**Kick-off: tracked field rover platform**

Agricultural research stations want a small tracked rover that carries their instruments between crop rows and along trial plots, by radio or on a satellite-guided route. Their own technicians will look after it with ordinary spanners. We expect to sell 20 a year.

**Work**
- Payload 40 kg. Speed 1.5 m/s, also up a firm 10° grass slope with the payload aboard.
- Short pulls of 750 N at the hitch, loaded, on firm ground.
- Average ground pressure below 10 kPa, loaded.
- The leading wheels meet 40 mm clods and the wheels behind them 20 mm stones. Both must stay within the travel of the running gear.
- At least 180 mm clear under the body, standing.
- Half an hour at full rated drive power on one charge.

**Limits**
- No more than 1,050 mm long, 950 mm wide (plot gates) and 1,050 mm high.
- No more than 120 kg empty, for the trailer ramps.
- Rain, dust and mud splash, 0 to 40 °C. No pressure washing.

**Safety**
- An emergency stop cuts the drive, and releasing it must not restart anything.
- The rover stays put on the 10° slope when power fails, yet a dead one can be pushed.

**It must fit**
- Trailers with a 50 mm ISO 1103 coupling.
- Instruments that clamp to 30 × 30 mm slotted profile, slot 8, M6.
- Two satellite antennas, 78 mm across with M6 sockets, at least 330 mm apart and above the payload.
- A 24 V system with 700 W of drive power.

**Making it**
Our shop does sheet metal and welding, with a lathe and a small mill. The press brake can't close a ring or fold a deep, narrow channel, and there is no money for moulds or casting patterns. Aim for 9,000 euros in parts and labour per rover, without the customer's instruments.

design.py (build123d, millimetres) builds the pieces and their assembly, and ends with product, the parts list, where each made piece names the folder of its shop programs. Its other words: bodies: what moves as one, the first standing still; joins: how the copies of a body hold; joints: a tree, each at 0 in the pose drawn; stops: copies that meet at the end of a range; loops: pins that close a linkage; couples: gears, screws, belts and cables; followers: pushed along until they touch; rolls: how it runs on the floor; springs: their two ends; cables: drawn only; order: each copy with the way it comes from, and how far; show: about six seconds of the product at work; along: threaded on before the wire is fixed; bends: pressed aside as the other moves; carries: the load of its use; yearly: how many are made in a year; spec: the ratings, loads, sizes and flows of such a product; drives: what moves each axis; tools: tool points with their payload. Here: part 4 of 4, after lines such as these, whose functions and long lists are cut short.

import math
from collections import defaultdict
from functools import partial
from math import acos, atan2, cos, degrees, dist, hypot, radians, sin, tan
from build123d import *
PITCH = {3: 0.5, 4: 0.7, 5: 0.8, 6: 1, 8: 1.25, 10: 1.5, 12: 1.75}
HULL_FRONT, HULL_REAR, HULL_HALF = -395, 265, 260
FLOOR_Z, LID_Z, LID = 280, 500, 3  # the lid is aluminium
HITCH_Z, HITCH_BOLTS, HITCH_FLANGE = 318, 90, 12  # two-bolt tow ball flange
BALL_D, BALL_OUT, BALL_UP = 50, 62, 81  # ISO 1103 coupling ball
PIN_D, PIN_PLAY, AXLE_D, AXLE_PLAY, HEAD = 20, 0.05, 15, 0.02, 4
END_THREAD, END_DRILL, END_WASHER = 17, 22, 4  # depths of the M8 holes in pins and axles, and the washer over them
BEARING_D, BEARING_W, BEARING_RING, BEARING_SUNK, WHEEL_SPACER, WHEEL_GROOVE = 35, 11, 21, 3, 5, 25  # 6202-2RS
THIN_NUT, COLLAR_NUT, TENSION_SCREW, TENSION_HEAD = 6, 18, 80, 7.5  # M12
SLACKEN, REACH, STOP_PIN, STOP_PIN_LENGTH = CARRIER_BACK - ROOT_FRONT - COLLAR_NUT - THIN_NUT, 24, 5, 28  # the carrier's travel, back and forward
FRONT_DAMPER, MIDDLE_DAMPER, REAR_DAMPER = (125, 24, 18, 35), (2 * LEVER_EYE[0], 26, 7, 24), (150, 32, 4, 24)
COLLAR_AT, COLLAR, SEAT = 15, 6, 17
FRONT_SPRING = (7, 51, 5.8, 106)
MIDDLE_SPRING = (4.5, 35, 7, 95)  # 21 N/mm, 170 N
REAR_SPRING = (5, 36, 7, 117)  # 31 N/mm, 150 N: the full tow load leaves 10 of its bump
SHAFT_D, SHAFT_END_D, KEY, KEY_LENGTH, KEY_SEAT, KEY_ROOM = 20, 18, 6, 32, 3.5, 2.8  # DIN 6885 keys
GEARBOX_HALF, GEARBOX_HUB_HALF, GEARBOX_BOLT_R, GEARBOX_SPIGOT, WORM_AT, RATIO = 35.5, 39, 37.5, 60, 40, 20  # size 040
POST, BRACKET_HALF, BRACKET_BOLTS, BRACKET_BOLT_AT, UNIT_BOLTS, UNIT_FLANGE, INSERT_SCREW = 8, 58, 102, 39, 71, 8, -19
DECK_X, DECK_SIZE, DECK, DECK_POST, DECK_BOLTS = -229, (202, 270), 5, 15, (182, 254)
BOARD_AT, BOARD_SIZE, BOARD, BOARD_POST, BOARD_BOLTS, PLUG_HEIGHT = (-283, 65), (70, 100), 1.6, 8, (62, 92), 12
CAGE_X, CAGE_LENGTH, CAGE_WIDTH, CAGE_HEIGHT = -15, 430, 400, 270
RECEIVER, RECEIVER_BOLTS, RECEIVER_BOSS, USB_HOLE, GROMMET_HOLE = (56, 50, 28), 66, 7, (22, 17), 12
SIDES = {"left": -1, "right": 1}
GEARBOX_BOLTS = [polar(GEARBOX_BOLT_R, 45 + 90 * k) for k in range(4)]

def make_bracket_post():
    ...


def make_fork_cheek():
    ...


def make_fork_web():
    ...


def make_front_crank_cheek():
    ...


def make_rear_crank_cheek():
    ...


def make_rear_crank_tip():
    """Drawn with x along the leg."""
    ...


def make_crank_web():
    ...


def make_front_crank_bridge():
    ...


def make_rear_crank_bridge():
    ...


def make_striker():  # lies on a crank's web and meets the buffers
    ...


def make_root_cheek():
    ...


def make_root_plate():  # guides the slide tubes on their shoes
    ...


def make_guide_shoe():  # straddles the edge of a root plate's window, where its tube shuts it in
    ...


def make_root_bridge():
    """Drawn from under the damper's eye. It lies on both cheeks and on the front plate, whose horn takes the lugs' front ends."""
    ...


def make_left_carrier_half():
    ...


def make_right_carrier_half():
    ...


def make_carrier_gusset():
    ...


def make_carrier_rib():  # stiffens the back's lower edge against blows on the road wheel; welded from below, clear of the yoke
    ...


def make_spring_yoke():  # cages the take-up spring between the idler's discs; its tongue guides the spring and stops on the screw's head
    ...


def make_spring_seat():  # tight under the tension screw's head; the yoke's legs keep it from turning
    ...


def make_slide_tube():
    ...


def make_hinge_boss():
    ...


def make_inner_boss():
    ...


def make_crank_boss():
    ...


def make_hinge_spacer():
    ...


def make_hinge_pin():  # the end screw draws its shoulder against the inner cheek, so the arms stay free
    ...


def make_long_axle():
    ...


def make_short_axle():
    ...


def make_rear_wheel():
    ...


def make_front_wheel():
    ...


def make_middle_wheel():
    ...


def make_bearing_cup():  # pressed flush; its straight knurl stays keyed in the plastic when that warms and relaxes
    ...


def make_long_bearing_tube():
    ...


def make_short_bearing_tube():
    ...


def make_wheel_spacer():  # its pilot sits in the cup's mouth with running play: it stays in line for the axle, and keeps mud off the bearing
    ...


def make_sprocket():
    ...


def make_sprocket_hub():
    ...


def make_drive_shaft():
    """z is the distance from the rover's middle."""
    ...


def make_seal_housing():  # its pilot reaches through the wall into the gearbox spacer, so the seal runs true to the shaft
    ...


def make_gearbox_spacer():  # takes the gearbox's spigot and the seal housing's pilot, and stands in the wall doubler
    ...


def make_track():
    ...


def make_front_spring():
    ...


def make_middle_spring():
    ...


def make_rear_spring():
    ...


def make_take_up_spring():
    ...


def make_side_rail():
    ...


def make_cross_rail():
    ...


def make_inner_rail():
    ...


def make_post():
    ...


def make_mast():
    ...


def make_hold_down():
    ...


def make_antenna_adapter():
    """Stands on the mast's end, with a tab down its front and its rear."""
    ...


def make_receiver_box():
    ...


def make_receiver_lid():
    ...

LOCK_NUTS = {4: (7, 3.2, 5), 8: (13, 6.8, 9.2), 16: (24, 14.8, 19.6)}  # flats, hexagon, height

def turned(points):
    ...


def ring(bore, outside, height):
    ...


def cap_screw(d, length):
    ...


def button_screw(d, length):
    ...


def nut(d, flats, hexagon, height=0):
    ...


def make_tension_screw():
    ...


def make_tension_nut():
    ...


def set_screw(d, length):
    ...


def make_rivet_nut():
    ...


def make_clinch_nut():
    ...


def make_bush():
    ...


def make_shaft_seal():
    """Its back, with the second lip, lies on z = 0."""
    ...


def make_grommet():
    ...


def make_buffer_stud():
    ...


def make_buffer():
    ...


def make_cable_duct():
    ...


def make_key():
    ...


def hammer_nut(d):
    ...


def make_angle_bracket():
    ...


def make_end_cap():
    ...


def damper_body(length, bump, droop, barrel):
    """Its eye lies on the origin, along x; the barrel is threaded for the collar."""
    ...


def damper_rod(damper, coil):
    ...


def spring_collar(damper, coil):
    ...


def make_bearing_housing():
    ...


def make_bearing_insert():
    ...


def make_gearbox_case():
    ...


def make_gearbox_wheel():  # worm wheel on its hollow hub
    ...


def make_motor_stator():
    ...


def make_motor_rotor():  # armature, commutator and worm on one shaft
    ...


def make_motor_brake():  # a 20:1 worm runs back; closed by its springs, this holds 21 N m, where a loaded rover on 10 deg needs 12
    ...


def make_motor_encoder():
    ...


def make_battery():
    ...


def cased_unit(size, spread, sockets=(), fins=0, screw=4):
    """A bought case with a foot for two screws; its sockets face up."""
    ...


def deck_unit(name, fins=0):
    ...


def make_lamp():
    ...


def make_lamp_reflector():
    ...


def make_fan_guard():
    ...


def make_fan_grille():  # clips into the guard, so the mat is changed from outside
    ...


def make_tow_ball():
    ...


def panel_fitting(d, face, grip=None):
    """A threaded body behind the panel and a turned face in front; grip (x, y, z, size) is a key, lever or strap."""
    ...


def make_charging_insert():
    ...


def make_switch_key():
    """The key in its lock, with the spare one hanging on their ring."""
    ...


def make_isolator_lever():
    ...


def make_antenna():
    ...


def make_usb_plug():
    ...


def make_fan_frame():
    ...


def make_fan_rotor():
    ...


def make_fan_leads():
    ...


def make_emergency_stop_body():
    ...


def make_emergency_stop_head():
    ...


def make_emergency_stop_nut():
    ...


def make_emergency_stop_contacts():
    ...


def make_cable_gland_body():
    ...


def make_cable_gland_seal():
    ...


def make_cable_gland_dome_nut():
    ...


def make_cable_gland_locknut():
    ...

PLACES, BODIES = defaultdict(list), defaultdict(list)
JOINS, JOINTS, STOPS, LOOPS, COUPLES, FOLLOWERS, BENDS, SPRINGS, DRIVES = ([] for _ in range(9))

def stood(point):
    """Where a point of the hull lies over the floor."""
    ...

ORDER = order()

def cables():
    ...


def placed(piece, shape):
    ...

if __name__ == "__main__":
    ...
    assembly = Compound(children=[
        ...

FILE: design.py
        *placed("Bracket post", make_bracket_post()),  # Bracket post
        *placed("Fork cheek", make_fork_cheek()),  # Fork cheek
        *placed("Fork web", make_fork_web()),  # Fork web
        *placed("Front crank cheek", make_front_crank_cheek()),  # Front crank cheek
        *placed("Crank web", make_crank_web()),  # Crank web
        *placed("Front crank bridge", make_front_crank_bridge()),  # Front crank bridge
        *placed("Front striker", make_striker()),  # Front striker
        *placed("Rear striker", make_striker()),  # Rear striker
        *placed("Crank boss", make_crank_boss()),  # Crank boss
        *placed("Rear crank cheek", make_rear_crank_cheek()),  # Rear crank cheek
        *placed("Rear crank tip", make_rear_crank_tip()),  # Rear crank tip
        *placed("Rear crank web", make_crank_web()),  # Rear crank web
        *placed("Rear crank bridge", make_rear_crank_bridge()),  # Rear crank bridge
        *placed("Inner boss", make_inner_boss()),  # Inner boss
        *placed("Root cheek", make_root_cheek()),  # Root cheek
        *placed("Root plate", make_root_plate()),  # Root plate
        *placed("Root bridge", make_root_bridge()),  # Root bridge
        *placed("Hinge boss", make_hinge_boss()),  # Hinge boss
        *placed("Left carrier half", make_left_carrier_half()),  # Left carrier half
        *placed("Right carrier half", make_right_carrier_half()),  # Right carrier half
        *placed("Carrier gusset", make_carrier_gusset()),  # Carrier gusset
        *placed("Carrier rib", make_carrier_rib()),  # Carrier rib
        *placed("Slide tube", make_slide_tube()),  # Slide tube
        *placed("Guide shoe", make_guide_shoe()),  # Guide shoe
        *placed("Spring yoke", make_spring_yoke()),  # Spring yoke
        *placed("Spring seat", make_spring_seat()),  # Spring seat
        *placed("Hinge pin", make_hinge_pin()),  # Hinge pin
        *placed("Long axle", make_long_axle()),  # Long axle
        *placed("Short axle", make_short_axle()),  # Short axle
        *placed("Hinge spacer", make_hinge_spacer()),  # Hinge spacer
        *placed("Wheel spacer", make_wheel_spacer()),  # Wheel spacer
        *placed("Bearing cup", make_bearing_cup()),  # Bearing cup
        *placed("Long bearing tube", make_long_bearing_tube()),  # Long bearing tube
        *placed("Short bearing tube", make_short_bearing_tube()),  # Short bearing tube
        *placed("Rear wheel", make_rear_wheel()),  # Rear wheel
        *placed("Front wheel", make_front_wheel()),  # Front wheel
        *placed("Middle wheel", make_middle_wheel()),  # Middle wheel
        *placed("Sprocket", make_sprocket()),  # Sprocket
        *placed("Sprocket hub", make_sprocket_hub()),  # Sprocket hub
        *placed("Drive shaft", make_drive_shaft()),  # Drive shaft
        *placed("Seal housing", make_seal_housing()),  # Seal housing
        *placed("Gearbox spacer", make_gearbox_spacer()),  # Gearbox spacer
        *placed("Front spring", make_front_spring()),  # Front spring
        *placed("Middle spring", make_middle_spring()),  # Middle spring
        *placed("Rear spring", make_rear_spring()),  # Rear spring
        *placed("Take-up spring", make_take_up_spring()),  # Take-up spring
        *placed("Side rail", make_side_rail()),  # Side rail
        *placed("Cross rail", make_cross_rail()),  # Cross rail
        *placed("Inner rail", make_inner_rail()),  # Inner rail
        *placed("Post", make_post()),  # Post
        *placed("Mast", make_mast()),  # Mast
        *placed("Hold down", make_hold_down()),  # Hold down
        *placed("Antenna adapter", make_antenna_adapter()),  # Antenna adapter
        *placed("Receiver box", make_receiver_box()),  # Receiver box
        *placed("Receiver lid", make_receiver_lid()),  # Receiver lid
        *placed("Track", make_track()),  # Track
        *placed("Front damper body", damper_body(*FRONT_DAMPER)),  # Front damper body
        *placed("Front damper rod", damper_rod(FRONT_DAMPER, FRONT_SPRING)),  # Front damper rod
        *placed("Middle damper body", damper_body(*MIDDLE_DAMPER)),  # Middle damper body
        *placed("Middle damper rod", damper_rod(MIDDLE_DAMPER, MIDDLE_SPRING)),  # Middle damper rod
        *placed("Rear damper body", damper_body(*REAR_DAMPER)),  # Rear damper body
        *placed("Rear damper rod", damper_rod(REAR_DAMPER, REAR_SPRING)),  # Rear damper rod
        *placed("Front spring collar", spring_collar(FRONT_DAMPER, FRONT_SPRING)),  # Front spring collar
        *placed("Middle spring collar", spring_collar(MIDDLE_DAMPER, MIDDLE_SPRING)),  # Middle spring collar
        *placed("Rear spring collar", spring_collar(REAR_DAMPER, REAR_SPRING)),  # Rear spring collar
        *placed("Buffer", make_buffer()),  # Buffer
        *placed("Buffer stud", make_buffer_stud()),  # Buffer stud
        *placed("Hinge bush", make_bush()),  # Hinge bush
        *placed("Bearing outer ring", ring(BEARING_RING + 0.4, BEARING_D, BEARING_W)),  # Bearing outer ring
        *placed("Bearing inner ring", ring(AXLE_D, BEARING_RING + 0.3, BEARING_W)),  # Bearing inner ring
        *placed("Bearing housing", make_bearing_housing()),  # Bearing housing
        *placed("Bearing insert", make_bearing_insert()),  # Bearing insert
        *placed("Shaft seal", make_shaft_seal()),  # Shaft seal
        *placed("Parallel key", make_key()),  # Parallel key
        *placed("Gearbox case", make_gearbox_case()),  # Gearbox case
        *placed("Gearbox wheel", make_gearbox_wheel()),  # Gearbox wheel
        *placed("Motor stator", make_motor_stator()),  # Motor stator
        *placed("Motor rotor", make_motor_rotor()),  # Motor rotor
        *placed("Motor brake", make_motor_brake()),  # Motor brake
        *placed("Motor encoder", make_motor_encoder()),  # Motor encoder
        *placed("Battery", make_battery()),  # Battery
        *placed("Computer", deck_unit("Computer", fins=12)),  # Computer
        *placed("Motor driver", deck_unit("Motor driver")),  # Motor driver
        *placed("Contactor", deck_unit("Contactor")),  # Contactor
        *placed("Main fuse", deck_unit("Main fuse")),  # Main fuse
        *placed("Charge fuse", deck_unit("Charge fuse")),  # Charge fuse
        *placed("Radio", deck_unit("Radio")),  # Radio
        *placed("Safety relay", deck_unit("Safety relay")),  # Safety relay
        *placed("Cable duct", make_cable_duct()),  # Cable duct
        *placed("Receiver", cased_unit(RECEIVER, (RECEIVER_BOLTS, 0), screw=3)),  # Receiver
        *placed("Antenna", make_antenna()),  # Antenna
        *placed("USB plug", make_usb_plug()),  # USB plug
        *placed("Lamp", make_lamp()),  # Lamp
        *placed("Lamp reflector", make_lamp_reflector()),  # Lamp reflector
        *placed("Fan frame", make_fan_frame()),  # Fan frame
        *placed("Fan rotor", make_fan_rotor()),  # Fan rotor
        *placed("Fan leads", make_fan_leads()),  # Fan leads
        *placed("Fan guard", make_fan_guard()),  # Fan guard
        *placed("Fan grille", make_fan_grille()),  # Fan grille
        *placed("Tow ball", make_tow_ball()),  # Tow ball
        *placed("Charging socket", panel_fitting(22, [(13.5, 0), (13.5, 9)])),  # Charging socket
        *placed("Charging insert", make_charging_insert()),  # Charging insert
        *placed("Key switch", panel_fitting(16, [(11, 0), (11, 3), (8, 8)])),  # Key switch
        *placed("Switch key", make_switch_key()),  # Switch key
        *placed("Stop button", make_emergency_stop_body()),  # Stop button
        *placed("Stop button head", make_emergency_stop_head()),  # Stop button head
        *placed("Stop button nut", make_emergency_stop_nut()),  # Stop button nut
        *placed("Stop button contacts", make_emergency_stop_contacts()),  # Stop button contacts
        *placed("Push button", panel_fitting(22, [(13, 0), (13, 4, 1.5), (10, 4), (10, 3)])),  # Push button
        *placed("Palm button", panel_fitting(22, [(13, 0), (13, 6), (8, 6), (8, 17), (19, 17), (19, 25, 5)])),  # Palm button
        *placed("Mode button", panel_fitting(16, [(10, 0), (10, 5), (6, 5), (6, 8)])),  # Mode button
        *placed("Lamp button", panel_fitting(22, [(13, 0), (13, 4, 1.5), (9, 4), (9, 2)])),  # Lamp button
        *placed("Lamp button cap", turned([(0, 2), (9, 2), (9, 6, 1.5), (0, 6)])),  # Lamp button cap
        *placed("Capped socket", panel_fitting(22, [(14, 0), (14, 3), (16, 3), (16, 11, 3)], (20, 0, 2, (16, 7, 5)))),  # Capped socket
        *placed("Toggle switch", panel_fitting(12, [(8, 0), (8, 3), (5, 3), (5, 9), (2, 9), (3, 22, 2)])),  # Toggle switch
        *placed("Pilot lamp", panel_fitting(12, [(7, 0), (7, 2), (4, 6, 2)])),  # Pilot lamp
        *placed("Isolator", panel_fitting(22, [(15, 0), (15, 4), (12, 6), (4, 6), (4, -10)])),  # Isolator
        *placed("Isolator lever", make_isolator_lever()),  # Isolator lever
        *placed("Radio antenna", panel_fitting(12, [(13, 0), (13, 8), (11, 8), (11, 5), (4, 5), (4, 14, 2)])),  # Radio antenna
        *placed("Panel nut M22", nut(22, 25, 3)),  # Panel nut M22
        *placed("Panel nut M16", nut(16, 19, 3)),  # Panel nut M16
        *placed("Panel nut M12", nut(12, 14, 3)),  # Panel nut M12
        *placed("Gland body", make_cable_gland_body()),  # Gland body
        *placed("Gland seal", make_cable_gland_seal()),  # Gland seal
        *placed("Gland dome", make_cable_gland_dome_nut()),  # Gland dome
        *placed("Gland nut", make_cable_gland_locknut()),  # Gland nut
        *placed("Grommet", make_grommet()),  # Grommet
        *placed("Angle bracket", make_angle_bracket()),  # Angle bracket
        *placed("Black angle bracket", make_angle_bracket()),  # Black angle bracket
        *placed("End cap", make_end_cap()),  # End cap
        *placed("Hammer nut M6", hammer_nut(6)),  # Hammer nut M6
        *placed("Hammer nut M3", hammer_nut(3)),  # Hammer nut M3
        *placed("Cap screw M4x8", cap_screw(4, 8)),  # Cap screw M4x8
        *placed("Cap screw M4x16", cap_screw(4, 16)),  # Cap screw M4x16
        *placed("Cap screw M4x20", cap_screw(4, 20)),  # Cap screw M4x20
        *placed("Cap screw M5x16", cap_screw(5, 16)),  # Cap screw M5x16
        *placed("Cap screw M5x20", cap_screw(5, 20)),  # Cap screw M5x20
        *placed("Cap screw M6x12", cap_screw(6, 12)),  # Cap screw M6x12
        *placed("Cap screw M6x16", cap_screw(6, 16)),  # Cap screw M6x16
        *placed("Cap screw M6x25", cap_screw(6, 25)),  # Cap screw M6x25
        *placed("Cap screw M6x30", cap_screw(6, 30)),  # Cap screw M6x30
        *placed("Cap screw M6x45", cap_screw(6, 45)),  # Cap screw M6x45
        *placed("Cap screw M6x50", cap_screw(6, 50)),  # Cap screw M6x50
        *placed("Cap screw M8x16", cap_screw(8, 16)),  # Cap screw M8x16
        *placed("Cap screw M8x25", cap_screw(8, 25)),  # Cap screw M8x25
        *placed("Cap screw M8x35", cap_screw(8, 35)),  # Cap screw M8x35
        *placed("Cap screw M10x30", cap_screw(10, 30)),  # Cap screw M10x30
        *placed("Cap screw M16x45", cap_screw(16, 45)),  # Cap screw M16x45
        *placed("Black screw M6x12", cap_screw(6, 12)),  # Black screw M6x12
        *placed("Button screw M3x6", button_screw(3, 6)),  # Button screw M3x6
        *placed("Button screw M3x8", button_screw(3, 8)),  # Button screw M3x8
        *placed("Button screw M3x10", button_screw(3, 10)),  # Button screw M3x10
        *placed("Button screw M4x10", button_screw(4, 10)),  # Button screw M4x10
        *placed("Set screw M5x5", set_screw(5, 5)),  # Set screw M5x5
        *placed("Set screw M6x8", set_screw(6, 8)),  # Set screw M6x8
        *placed("Tension screw", make_tension_screw()),  # Tension screw
        *placed("Nut M12", make_tension_nut()),  # Nut M12
        *placed("Thin nut M12", nut(12, 18, THIN_NUT)),  # Thin nut M12
        *placed("Lock nut M4", nut(4, *LOCK_NUTS[4])),  # Lock nut M4
        *placed("Lock nut M8", nut(8, *LOCK_NUTS[8])),  # Lock nut M8
        *placed("Lock nut M16", nut(16, *LOCK_NUTS[16])),  # Lock nut M16
        *placed("Washer M6", ring(6.4, 12, 1.6)),  # Washer M6
        *placed("Washer M10", ring(10.5, 20, 2)),  # Washer M10
        *placed("Washer M16", ring(17, 30, 3)),  # Washer M16
        *placed("Wide washer M5", ring(5.3, 15, 1)),  # Wide washer M5
        *placed("Wide washer M6", ring(6.4, 18, 1.6)),  # Wide washer M6
        *placed("Heavy washer M8", ring(8.4, 23, END_WASHER)),  # Heavy washer M8
        *placed("Shaft washer", ring(6.4, 25, 2)),  # Shaft washer
        *placed("Rivet nut M5", make_rivet_nut()),  # Rivet nut M5
        *placed("Clinch nut M6", make_clinch_nut()),  # Clinch nut M6
        *placed("Insert M3", turned([(1.5, 0), (2, 0), (2, -4), (1.5, -4)])),  # Insert M3
        *placed("Standoff M4x15", nut(4, 7, DECK_POST)),  # Standoff M4x15
        *placed("Standoff M3x8", nut(3, 5.5, BOARD_POST)),  # Standoff M3x8
        *placed("Stop pin", ring(3, STOP_PIN, STOP_PIN_LENGTH)),  # Stop pin
    ])


# ---------------------------------------------------------------- product
S235, STAINLESS, ALU, EXTRUDED = "mild steel S235", "stainless steel 303", "aluminium 6061-T6", "aluminium 6063-T6"
GREY, DARK, GREEN, ANODISED, BLACK, ORANGE = "#646b64 paint", "#48464a paint", "#2fa524 paint", "#26272b anodised aluminium", "#1c1c1f plastic", "#d9541e plastic"
GEARMOTOR = "worm gearbox size 040, 20:1, with brushed motor 24 V 350 W 3000 rpm, power-off brake 1 N m 9 W with hand release, and encoder"
FLANGE_UNIT = "oval flanged bearing unit KFL004, shaft 20, bolts 71 apart"
LAMP, FAN = "flush LED work lamp 24 V 18 W", "axial fan 60 x 60 x 25, 24 V, 38 m3/h"
CHARGER, KEY_SWITCH = "sealed charging socket 22 mm, 6 poles of 10 A", "ignition switch 16 mm with two keys, 2 positions, 1 NO, 3 A"
STOP, ISOLATOR = "emergency stop button 16 mm, 30 mm head, twist release, 2 NC", "main isolator switch 100 A DC, with its lever"

LAMP_BUTTON, GLAND = "lit push button switch 22 mm, latching, blue, 5 A", "cable gland PG9, cable 4 to 8 mm, nylon, IP68"
BUFFER_UNIT, FAN_GUARD = "rubber stop buffer 20 x 15, one stud M6 x 18, 70 Shore A", "fan filter guard 60 mm with clip-in grille"


def made(folder, material, finish):
    return {"folder": folder, "material": material, "finish": finish}


def standard(name, finish="zinc steel"):
    return {"bought": name, "finish": finish}


def thread(d, pitch, start, end, male=False, place=(0, 0)):
    return {"male": male, "d": d, "pitch": pitch, "from": [*place, start], "to": [*place, end]}


def bought(name, material, finish, grams, threads=()):
    return {"bought": name, "material": material, "finish": finish, "grams": grams, **({"threads": threads} if threads else {})}


def fitting(name, d, finish, grams):
    return bought(name, "brass" if finish == "chrome" else "PA6", finish, grams, [thread(d, 1, 0, -14, True)])


def drive(turn, seconds, **arms):
    moves = {f"{side} {arm.replace('_', ' ')}": value for side in SIDES for arm, value in {"sprocket": turn, **arms}.items()}
    return {"move": moves, "seconds": seconds, "steady": True}


def bought_body(sizes, finish, grams):
    return bought(damper_name(sizes), "aluminium", finish, grams, [thread(sizes[3], 1.5, 14, 45, True)])


def bought_collar(sizes, finish):
    return bought(f"shock absorber preload collar M{sizes[3]} x 1.5", "aluminium", finish, 14, [thread(sizes[3], 1.5, 0, COLLAR)])


def damper_name(sizes):
    return f"hydraulic shock absorber {sizes[0] + sizes[2]:.0f} x {sizes[1] + sizes[2]} stroke, 1.2 N s/mm, with bump cushion, sleeved eyes 8"


product = {
    "name": "Tracked agricultural rover platform",
    "yearly": 20,
    "pieces": {
        "Hull floor": made("hull_floor", S235, GREY),
        "Left wall": made("left_wall", S235, GREY),
        "Right wall": made("right_wall", S235, GREY),
        "Lid flange": made("lid_flange", S235, GREY),
        "Lid": made("lid", "aluminium 5052-H32", GREY),
        "Wall doubler": made("wall_doubler", S235, GREY),
        "Hitch plate": made("hitch_plate", S235, GREY),
        "Hitch gusset": made("hitch_gusset", S235, GREY),
        "Wall gusset": made("wall_gusset", S235, GREY),
        "Cross member": made("cross_member", S235, GREY),
        "Battery tray": made("battery_tray", S235, GREY),
        "Battery strap": made("battery_strap", S235, "zinc steel"),
        "Battery pad": made("battery_pad", "foam", "black foam"),
        "Top gasket": made("top_gasket", "foam", "black foam"),
        "Nose gasket": made("nose_gasket", "foam", "black foam"),
        "Lamp gasket": made("lamp_gasket", "foam", "black foam"),
        "Receiver gasket": made("receiver_gasket", "foam", "black foam"),
        "Filter mat": made("filter_mat", "foam", "black foam"),
        "Electronics plate": made("electronics_plate", "aluminium 5052-H32", "aluminium"),
        "Distribution board": made("distribution_board", "FR4", "green plastic"),
        "Left outer cheek": made("left_outer_cheek", S235, DARK),
        "Right outer cheek": made("right_outer_cheek", S235, DARK),
        "Inner cheek": made("inner_cheek", S235, DARK),
        "Mounting boss": made("mounting_boss", S235, DARK),
        "Crank stop": made("crank_stop", S235, DARK),
        "Frame lug": made("damper_lug", S235, DARK),
        "Frame rib": made("frame_rib", S235, DARK),
        "Arm lug": made("damper_lug", S235, GREEN),
        "Root lug": made("root_lug", S235, GREEN),
        "Bearing bracket": made("bearing_bracket", S235, GREEN),
        "Bracket post": made("bracket_post", ALU, "aluminium"),
        "Fork cheek": made("fork_cheek", S235, GREEN),
        "Fork web": made("fork_web", S235, GREEN),
        "Front crank cheek": made("front_crank_cheek", S235, GREEN),
        "Crank web": made("crank_web", S235, GREEN),
        "Front crank bridge": made("front_crank_bridge", S235, GREEN),
        "Front striker": made("striker", S235, GREEN),
        "Rear striker": made("striker", S235, DARK),
        "Crank boss": made("crank_boss", S235, GREEN),
        "Rear crank cheek": made("rear_crank_cheek", S235, DARK),
        "Rear crank tip": made("rear_crank_tip", S235, DARK),
        "Rear crank web": made("crank_web", S235, DARK),
        "Rear crank bridge": made("rear_crank_bridge", S235, DARK),
        "Inner boss": made("inner_boss", S235, DARK),
        "Root cheek": made("root_cheek", S235, GREEN),
        "Root plate": made("root_plate", S235, GREEN),
        "Root bridge": made("root_bridge", S235, GREEN),
        "Hinge boss": made("hinge_boss", S235, GREEN),
        "Left carrier half": made("left_carrier_half", S235, GREEN),
        "Right carrier half": made("right_carrier_half", S235, GREEN),
        "Carrier gusset": made("carrier_gusset", S235, GREEN),
        "Carrier rib": made("carrier_rib", S235, GREEN),
        "Slide tube": made("slide_tube", S235, GREEN),
        "Guide shoe": made("guide_shoe", "acetal (POM)", BLACK),
        "Spring yoke": made("spring_yoke", S235, DARK),
        "Spring seat": made("spring_seat", S235, DARK),
        "Hinge pin": made("hinge_pin", STAINLESS, "stainless steel"),
        "Long axle": made("long_axle", STAINLESS, "stainless steel"),
        "Short axle": made("short_axle", STAINLESS, "stainless steel"),
        "Hinge spacer": made("hinge_spacer", "acetal (POM)", ORANGE),
        "Wheel spacer": made("wheel_spacer", ALU, "#d9541e anodised aluminium"),
        "Bearing cup": made("bearing_cup", ALU, "aluminium"),
        "Long bearing tube": made("long_bearing_tube", ALU, "aluminium"),
        "Short bearing tube": made("short_bearing_tube", ALU, "aluminium"),
        "Rear wheel": made("rear_wheel", "HDPE", BLACK),
        "Front wheel": made("front_wheel", "HDPE", BLACK),
        "Middle wheel": made("middle_wheel", "HDPE", BLACK),
        "Sprocket": made("sprocket", "HDPE", BLACK),
        "Sprocket hub": made("sprocket_hub", ALU, "aluminium"),
        "Drive shaft": made("drive_shaft", STAINLESS, "stainless steel"),
        "Seal housing": made("seal_housing", ALU, "#e3c619 anodised aluminium"),
        "Gearbox spacer": made("gearbox_spacer", ALU, "aluminium"),
        "Front spring": made("front_spring", "spring steel", "zinc flake"),
        "Middle spring": made("middle_spring", "spring steel", "zinc flake"),
        "Rear spring": made("rear_spring", "spring steel", "zinc flake"),
        "Take-up spring": made("take_up_spring", "spring steel", "black paint"),
        "Side rail": made("side_rail", EXTRUDED, ANODISED),
        "Cross rail": made("cross_rail", EXTRUDED, ANODISED),
        "Inner rail": made("inner_rail", EXTRUDED, ANODISED),
        "Post": made("post", EXTRUDED, ANODISED),
        "Mast": made("mast", EXTRUDED, ANODISED),
        "Hold down": made("hold_down", "ASA", BLACK),
        "Antenna adapter": made("antenna_adapter", "PA12", "#e8304a plastic"),
        "Receiver box": made("receiver_box", "PA12", "#34383c plastic"),
        "Receiver lid": made("receiver_lid", "PA12", "#34383c plastic"),
        "Track": bought("rubber track belt 136 x 43 x 52 links, steel cords", "rubber", "#26272a rubber", 4000),
        "Front damper body": bought_body(FRONT_DAMPER, "#c8551b paint", 165),
        "Front damper rod": bought(damper_name(FRONT_DAMPER), "steel", "chrome", 85),
        "Middle damper body": bought_body(MIDDLE_DAMPER, "aluminium", 90),
        "Middle damper rod": bought(damper_name(MIDDLE_DAMPER), "steel", "chrome", 85),
        "Rear damper body": bought_body(REAR_DAMPER, "aluminium", 90),
        "Rear damper rod": bought(damper_name(REAR_DAMPER), "steel", "chrome", 85),
        "Front spring collar": bought_collar(FRONT_DAMPER, "#c8551b paint"),
        "Middle spring collar": bought_collar(MIDDLE_DAMPER, "aluminium"),
        "Rear spring collar": bought_collar(REAR_DAMPER, "aluminium"),
        "Buffer": bought(BUFFER_UNIT, "rubber", "black rubber", 5),
        "Buffer stud": bought(BUFFER_UNIT, "steel", "zinc steel", 9, [thread(6, 1, 0, -18, True)]),
        "Hinge bush": bought("flanged plain bush 20 x 23 x 16.5, flange 30, plastic", "filled pa6 with solid lubricant", ORANGE, 3),
        "Bearing outer ring": {"bought": "BEARING 6202"},
        "Bearing inner ring": {"bought": "BEARING 6202"},
        "Bearing housing": bought(FLANGE_UNIT, "zinc", "chrome", 110),
        "Bearing insert": bought(FLANGE_UNIT, "steel", "steel", 90, [{**thread(5, 0.8, 0, 0), "from": [0, 15, INSERT_SCREW], "to": [0, SHAFT_D / 2, INSERT_SCREW]}]),
        "Shaft seal": bought("rotary shaft seal 20 x 35 x 7, type AS, nbr, stainless spring", "rubber", "black rubber", 10),
        "Parallel key": bought("parallel key DIN6885 A 6 x 6 x 32, steel C45", "steel C45", "steel", 9),
        "Gearbox case": bought(GEARMOTOR, "aluminium", "aluminium", 1500, [thread(6, 1, side * GEARBOX_HALF, side * (GEARBOX_HALF - 16), place=p) for p in GEARBOX_BOLTS for side in (-1, 1)]),
        "Gearbox wheel": bought(GEARMOTOR, "bronze", "steel", 600),
        "Motor stator": bought(GEARMOTOR, "steel", "black paint", 2200),
        "Motor rotor": bought(GEARMOTOR, "steel", "copper", 1400),
        "Motor brake": bought(GEARMOTOR, "steel", "zinc steel", 360),
        "Motor encoder": bought(GEARMOTOR, "ABS", BLACK, 60),
        "Battery": bought("LiFePO4 battery pack 24 V 30 Ah with protection board (BMS) and thermistor, 60 A, 120 A peak", "ABS", "#27457a plastic", 7000),
        "Computer": bought("fanless computer, 9 to 36 V, 20 W", "aluminium", "black paint", 450),
        "Motor driver": bought("two-channel DC motor driver 24 V, 2 x 32 A, 64 A peak, enable and encoder inputs, brake output", "aluminium", "aluminium", 130),
        "Contactor": bought("DC contactor 100 A with mirror contact, precharge resistor and return diode, suppressed coil 24 V 4 W", "ABS", BLACK, 280),
        "Main fuse": bought("MIDI fuse 60 A in its holder, 58 V", "ABS", BLACK, 45),
        "Charge fuse": bought("blade fuse 10 A in its holder, 58 V", "ABS", BLACK, 25),
        "Radio": bought("radio modem 2.4 GHz, 5 V 1 W", "aluminium", "aluminium", 50),
        "Safety relay": bought("safety relay 24 V 2.5 W, two channels, monitored manual reset, feedback loop, 3 NO 6 A and 1 NC", "PC", "#e3c619 plastic", 190),
        "Cable duct": bought("slotted wiring duct 40 x 80, cut to length", "PVC", "grey plastic", 110),
        "Receiver": bought("dual-antenna RTK satellite receiver with inertial unit, 5 V 2 W", "aluminium", "aluminium", 110),
        "Antenna": bought("multi-band satellite antenna, 78 mm, M6 socket", "ASA", "#4b4f52 plastic", 150, [thread(6, 1, 0, 12)]),
        "USB plug": bought("moulded USB A plug on its lead", "PVC", BLACK, 8),
        "Lamp": bought(LAMP, "aluminium", "black paint", 330),
        "Lamp reflector": bought(LAMP, "PC", "chrome", 25),
        "Fan frame": bought(FAN, "pbt, glass-filled", BLACK, 37.7),
        "Fan rotor": bought(FAN, "pbt, glass-filled, on a steel ring magnet", BLACK, 26),
        "Fan leads": bought(FAN, "copper wire in pvc", "red and black plastic", 0.17),
        "Fan guard": bought(FAN_GUARD, "ABS", BLACK, 7),
        "Fan grille": bought(FAN_GUARD, "ABS", BLACK, 2),
        "Tow ball": bought("flange tow ball 50 mm ISO 1103, two M16 at 90", "steel", "black paint", 1800),
        "Charging socket": fitting(CHARGER, 22, "#19a58c plastic", 18),
        "Charging insert": bought(CHARGER, "PA6", BLACK, 8),
        "Key switch": fitting(KEY_SWITCH, 16, "chrome", 28),
        "Switch key": bought(KEY_SWITCH, "brass", "chrome", 16),
        "Stop button": bought(STOP, "pa6", "chrome", 5, [thread(16, 1, -9.5, -0.5, True)]),
        "Stop button head": bought(STOP, "pa6", "#c8201e plastic", 6),
        "Stop button nut": bought(STOP, "pa6", "grey plastic", 1.5, [thread(16, 1, -5.9, -2)]),
        "Stop button contacts": bought(STOP, "pa6", "grey plastic", 5),
        "Push button": fitting("panel push button 22 mm, momentary, stainless, 5 A", 22, "chrome", 25),
        "Palm button": fitting("palm push button 22 mm, momentary, black, 5 A", 22, BLACK, 30),
        "Mode button": fitting("sealed push button 16 mm, momentary, black, 3 A", 16, BLACK, 10),
        "Lamp button": fitting(LAMP_BUTTON, 22, "chrome", 25),
        "Lamp button cap": bought(LAMP_BUTTON, "PC", "#2743e0 plastic", 2),
        "Capped socket": fitting("sealed panel data socket 22 mm with tethered cap", 22, BLACK, 18),
        "Toggle switch": fitting("toggle switch 12 mm, on-off, 6 A", 12, "chrome", 14),
        "Pilot lamp": fitting("pilot lamp 12 mm, green LED, 24 V", 12, "#7ef0b0 plastic", 6),
        "Isolator": fitting(ISOLATOR, 22, "chrome", 70),
        "Isolator lever": bought(ISOLATOR, "PA6", BLACK, 10),
        "Radio antenna": fitting("sealed low-profile through-hole antenna 2.4 GHz, 26 mm, IP67", 12, BLACK, 20),
        "Panel nut M22": bought("thin panel nut M22x1, hexagon 25, brass", "brass", "chrome", 4, [thread(22, 1, 0, 3)]),
        "Panel nut M16": bought("thin panel nut M16x1, hexagon 19, brass", "brass", "chrome", 3, [thread(16, 1, 0, 3)]),
        "Panel nut M12": bought("thin panel nut M12x1, hexagon 14, brass", "brass", "chrome", 1.4, [thread(12, 1, 0, 3)]),
        "Gland body": bought(GLAND, "pa6", "white plastic", 3.7, [thread(15.2, 1.41, 1, -7, True)]),
        "Gland seal": bought(GLAND, "rubber", "black rubber", 1.1),
        "Gland dome": bought(GLAND, "pa6", "white plastic", 2.5),
        "Gland nut": bought(GLAND, "pa6", "white plastic", 1.4, [thread(15.2, 1.41, -2, -7)]),
        "Grommet": bought("sealing membrane grommet for a 12 mm hole, cable 3 to 5, 3 mm panel, IP67", "rubber EPDM", "black rubber", 1.2),
        "Angle bracket": bought("die-cast angle bracket 28 x 35 for profile 30", "aluminium", "aluminium", 22),
        "Black angle bracket": bought("die-cast angle bracket 28 x 35 for profile 30, black", "aluminium", "black paint", 22),
        "End cap": bought("end cap for profile 30 x 30", "PA6", "#35363b plastic", 3),
        "Hammer nut M6": bought("hammer nut for profile 30, slot 8, M6, steel", "mild steel", "zinc steel", 3.2, [thread(6, PITCH[6], 1.6, -4.2)]),
        "Hammer nut M3": bought("hammer nut for profile 30, slot 8, M3, steel", "mild steel", "zinc steel", 3.2, [thread(3, PITCH[3], 1.6, -4.2)]),
        "Cap screw M4x8": standard("ISO4762 M4x8"),
        "Cap screw M4x16": standard("ISO4762 M4x16"),
        "Cap screw M4x20": standard("ISO4762 M4x20"),
        "Cap screw M5x16": standard("ISO4762 M5x16"),
        "Cap screw M5x20": standard("ISO4762 M5x20"),
        "Cap screw M6x12": standard("ISO4762 M6x12"),
        "Cap screw M6x16": standard("ISO4762 M6x16"),
        "Cap screw M6x25": standard("ISO4762 M6x25"),
        "Cap screw M6x30": standard("ISO4762 M6x30"),
        "Cap screw M6x45": standard("ISO4762 M6x45"),
        "Cap screw M6x50": standard("ISO4762 M6x50"),
        "Cap screw M8x16": standard("ISO4762 M8x16"),
        "Cap screw M8x25": standard("ISO4762 M8x25"),
        "Cap screw M8x35": standard("ISO4762 M8x35"),
        "Cap screw M10x30": standard("ISO4762 M10x30"),
        "Cap screw M16x45": standard("ISO4762 M16x45"),
        "Black screw M6x12": standard("ISO4762 M6x12", "blackened steel"),
        "Button screw M3x6": standard("ISO7380 M3x6"),
        "Button screw M3x8": standard("ISO7380 M3x8"),
        "Button screw M3x10": standard("ISO7380 M3x10"),
        "Button screw M4x10": standard("ISO7380 M4x10"),
        "Set screw M5x5": standard("ISO4026 M5x5"),
        "Set screw M6x8": standard("ISO4026 M6x8"),
        "Tension screw": standard("ISO4017 M12x80"),
        "Nut M12": bought("collar nut DIN6331 M12, 18 high, zinc steel", "zinc steel", "zinc steel", 33, [thread(12, PITCH[12], 0, COLLAR_NUT)]),
        "Thin nut M12": standard("ISO4035 M12"),
        "Lock nut M4": standard("ISO10511 M4"),
        "Lock nut M8": standard("ISO7040 M8"),
        "Lock nut M16": standard("ISO7040 M16"),
        "Washer M6": standard("ISO7089 M6"),
        "Washer M10": standard("ISO7089 M10"),
        "Washer M16": standard("ISO7089 M16"),
        "Wide washer M5": bought("large or penny washer ISO7093 M5, 15 x 1, zinc steel", "zinc steel", "zinc steel", 1.2),
        "Wide washer M6": bought("large or penny washer ISO7093 M6, 18 x 1.6, zinc steel", "zinc steel", "zinc steel", 2.8),
        "Heavy washer M8": bought("heavy washer DIN6340 M8, 23 x 4, hardened steel", "steel", "zinc steel", 11),
        "Shaft washer": bought("large or penny washer M6, 25 x 2, zinc steel", "zinc steel", "zinc steel", 7),
        "Rivet nut M5": bought("closed-end blind rivet nut M5 with 2 mm spacer head, sheet 0.5-3, steel", "zinc steel", "zinc steel", 3.5, [thread(5, 0.8, -5, -15)]),
        "Clinch nut M6": standard("CLINCH M6"),
        "Insert M3": standard("INSERT M3x4", "brass"),
        "Standoff M4x15": bought("hexagon standoff M4 x 15, tapped through, brass", "brass", "brass", 4, [thread(4, 0.7, 0, DECK_POST)]),
        "Standoff M3x8": bought("hexagon standoff M3 x 8, tapped through, brass", "brass", "brass", 1.3, [thread(3, 0.5, 0, BOARD_POST)]),
        "Stop pin": bought("slotted spring pin ISO8752 5 x 28, spring steel", "spring steel", "blackened steel", 2.7),
    },
    "bodies": dict(BODIES),
    # Welds are MIG fillets; the hull's outer seams are TIG welded and dressed. Every screw without a lock nut is set in threadlocker.
    # Tow ball, seal housings, mounting bosses, panel fittings, hold-down and floor screws are bedded in sealant, which is no piece
    "joins": JOINS,
    "joints": JOINTS,
    "stops": STOPS,
    "loops": LOOPS,
    "couples": COUPLES,
    "followers": FOLLOWERS,
    "bends": BENDS,
    "springs": SPRINGS,
    "drives": DRIVES,
    "rolls": {"along": [-1, 0, 0], "wheels": [["left rear wheel", "Rear wheel-1"], ["right rear wheel", "Rear wheel-2"]], "driven_by": "left rear wheel"},
    "tools": [{"on": "Inner rail-1", "at": stood((CAGE_X, 0, LID_Z + CAGE_HEIGHT / 2)), "payload_kg": 40}],
    # Rails: 24 V from the battery, 60 A fuse, isolator; 10 mm2 leads. The charging socket joins after the 60 A fuse, through 10 A of its own.
    #   Drive rail, through the contactor: motor driver, 2 x 32 A (19 A rated, 42 A peak a motor), 4 mm2 to each motor; 0.75 A from its brake output lifts both brakes.
    #   Auxiliary 24 V, 5 A fuse on the distribution board: computer 1 A, lamps 1.5 A (switched on the board by the blue button), fans 0.2 A, safety relay and coil 0.3 A, pilot lamp.
    #   The blue button's lead has three cores: 24 V, the switched line, and the return of its own light.
    #   5 V, 1 A from the board's converter: radio. The receiver takes 5 V from the computer's data lead. Each rail has its own family of plugs on the board.
    # Stop circuit: the key switch feeds the safety relay, which watches each NC contact of the stop button on a channel of its own. Its three NO contacts open the
    #   contactor's coil, the driver's enable and the leads to both brakes, so these close even while the motors generate; its NC contact tells the computer, which stays on.
    #   Releasing the button starts nothing: the relay closes only on the steel reset button of the rear wall, and only if the contactor's mirror contact shows it open.
    # Each encoder goes to the driver's input; driver, radio, receiver, the other buttons and the data sockets go to the computer; antennas to the receiver.
    # Motors, brakes and encoders have flying leads. The receiver's leads are threaded bare, and their plugs crimped on in the box.
    # Supply and return share one sheath, except at battery, motors, board supply and stop button; mating plugs and cable ties are left out
    "cables": cables(),
    "order": ORDER,
    "show": [drive(150, 1.2), drive(270, 0.8, front_arm=9, take_up=10), drive(390, 0.8, front_arm=0, take_up=0, front_crank=7, rear_crank=7),
             drive(510, 0.8, front_crank=0, rear_crank=12), drive(630, 0.8, rear_crank=0, rear_fork=11), drive(750, 0.8, rear_fork=0), drive(450, 1.4)],
    "carries": [{"on": ["Inner rail-1", "Inner rail-2"], "newtons": 400}],
    "spec": {"size": [950, 860, 930], "grams": 97000, "volts": 24, "watts": 700,
             "loads": [{"on": "Tow ball-1", "newtons": 750, "way": [1, 0, 0], "at": stood((HULL_REAR + BALL_OUT, 0, HITCH_Z + BALL_UP))}]},
}
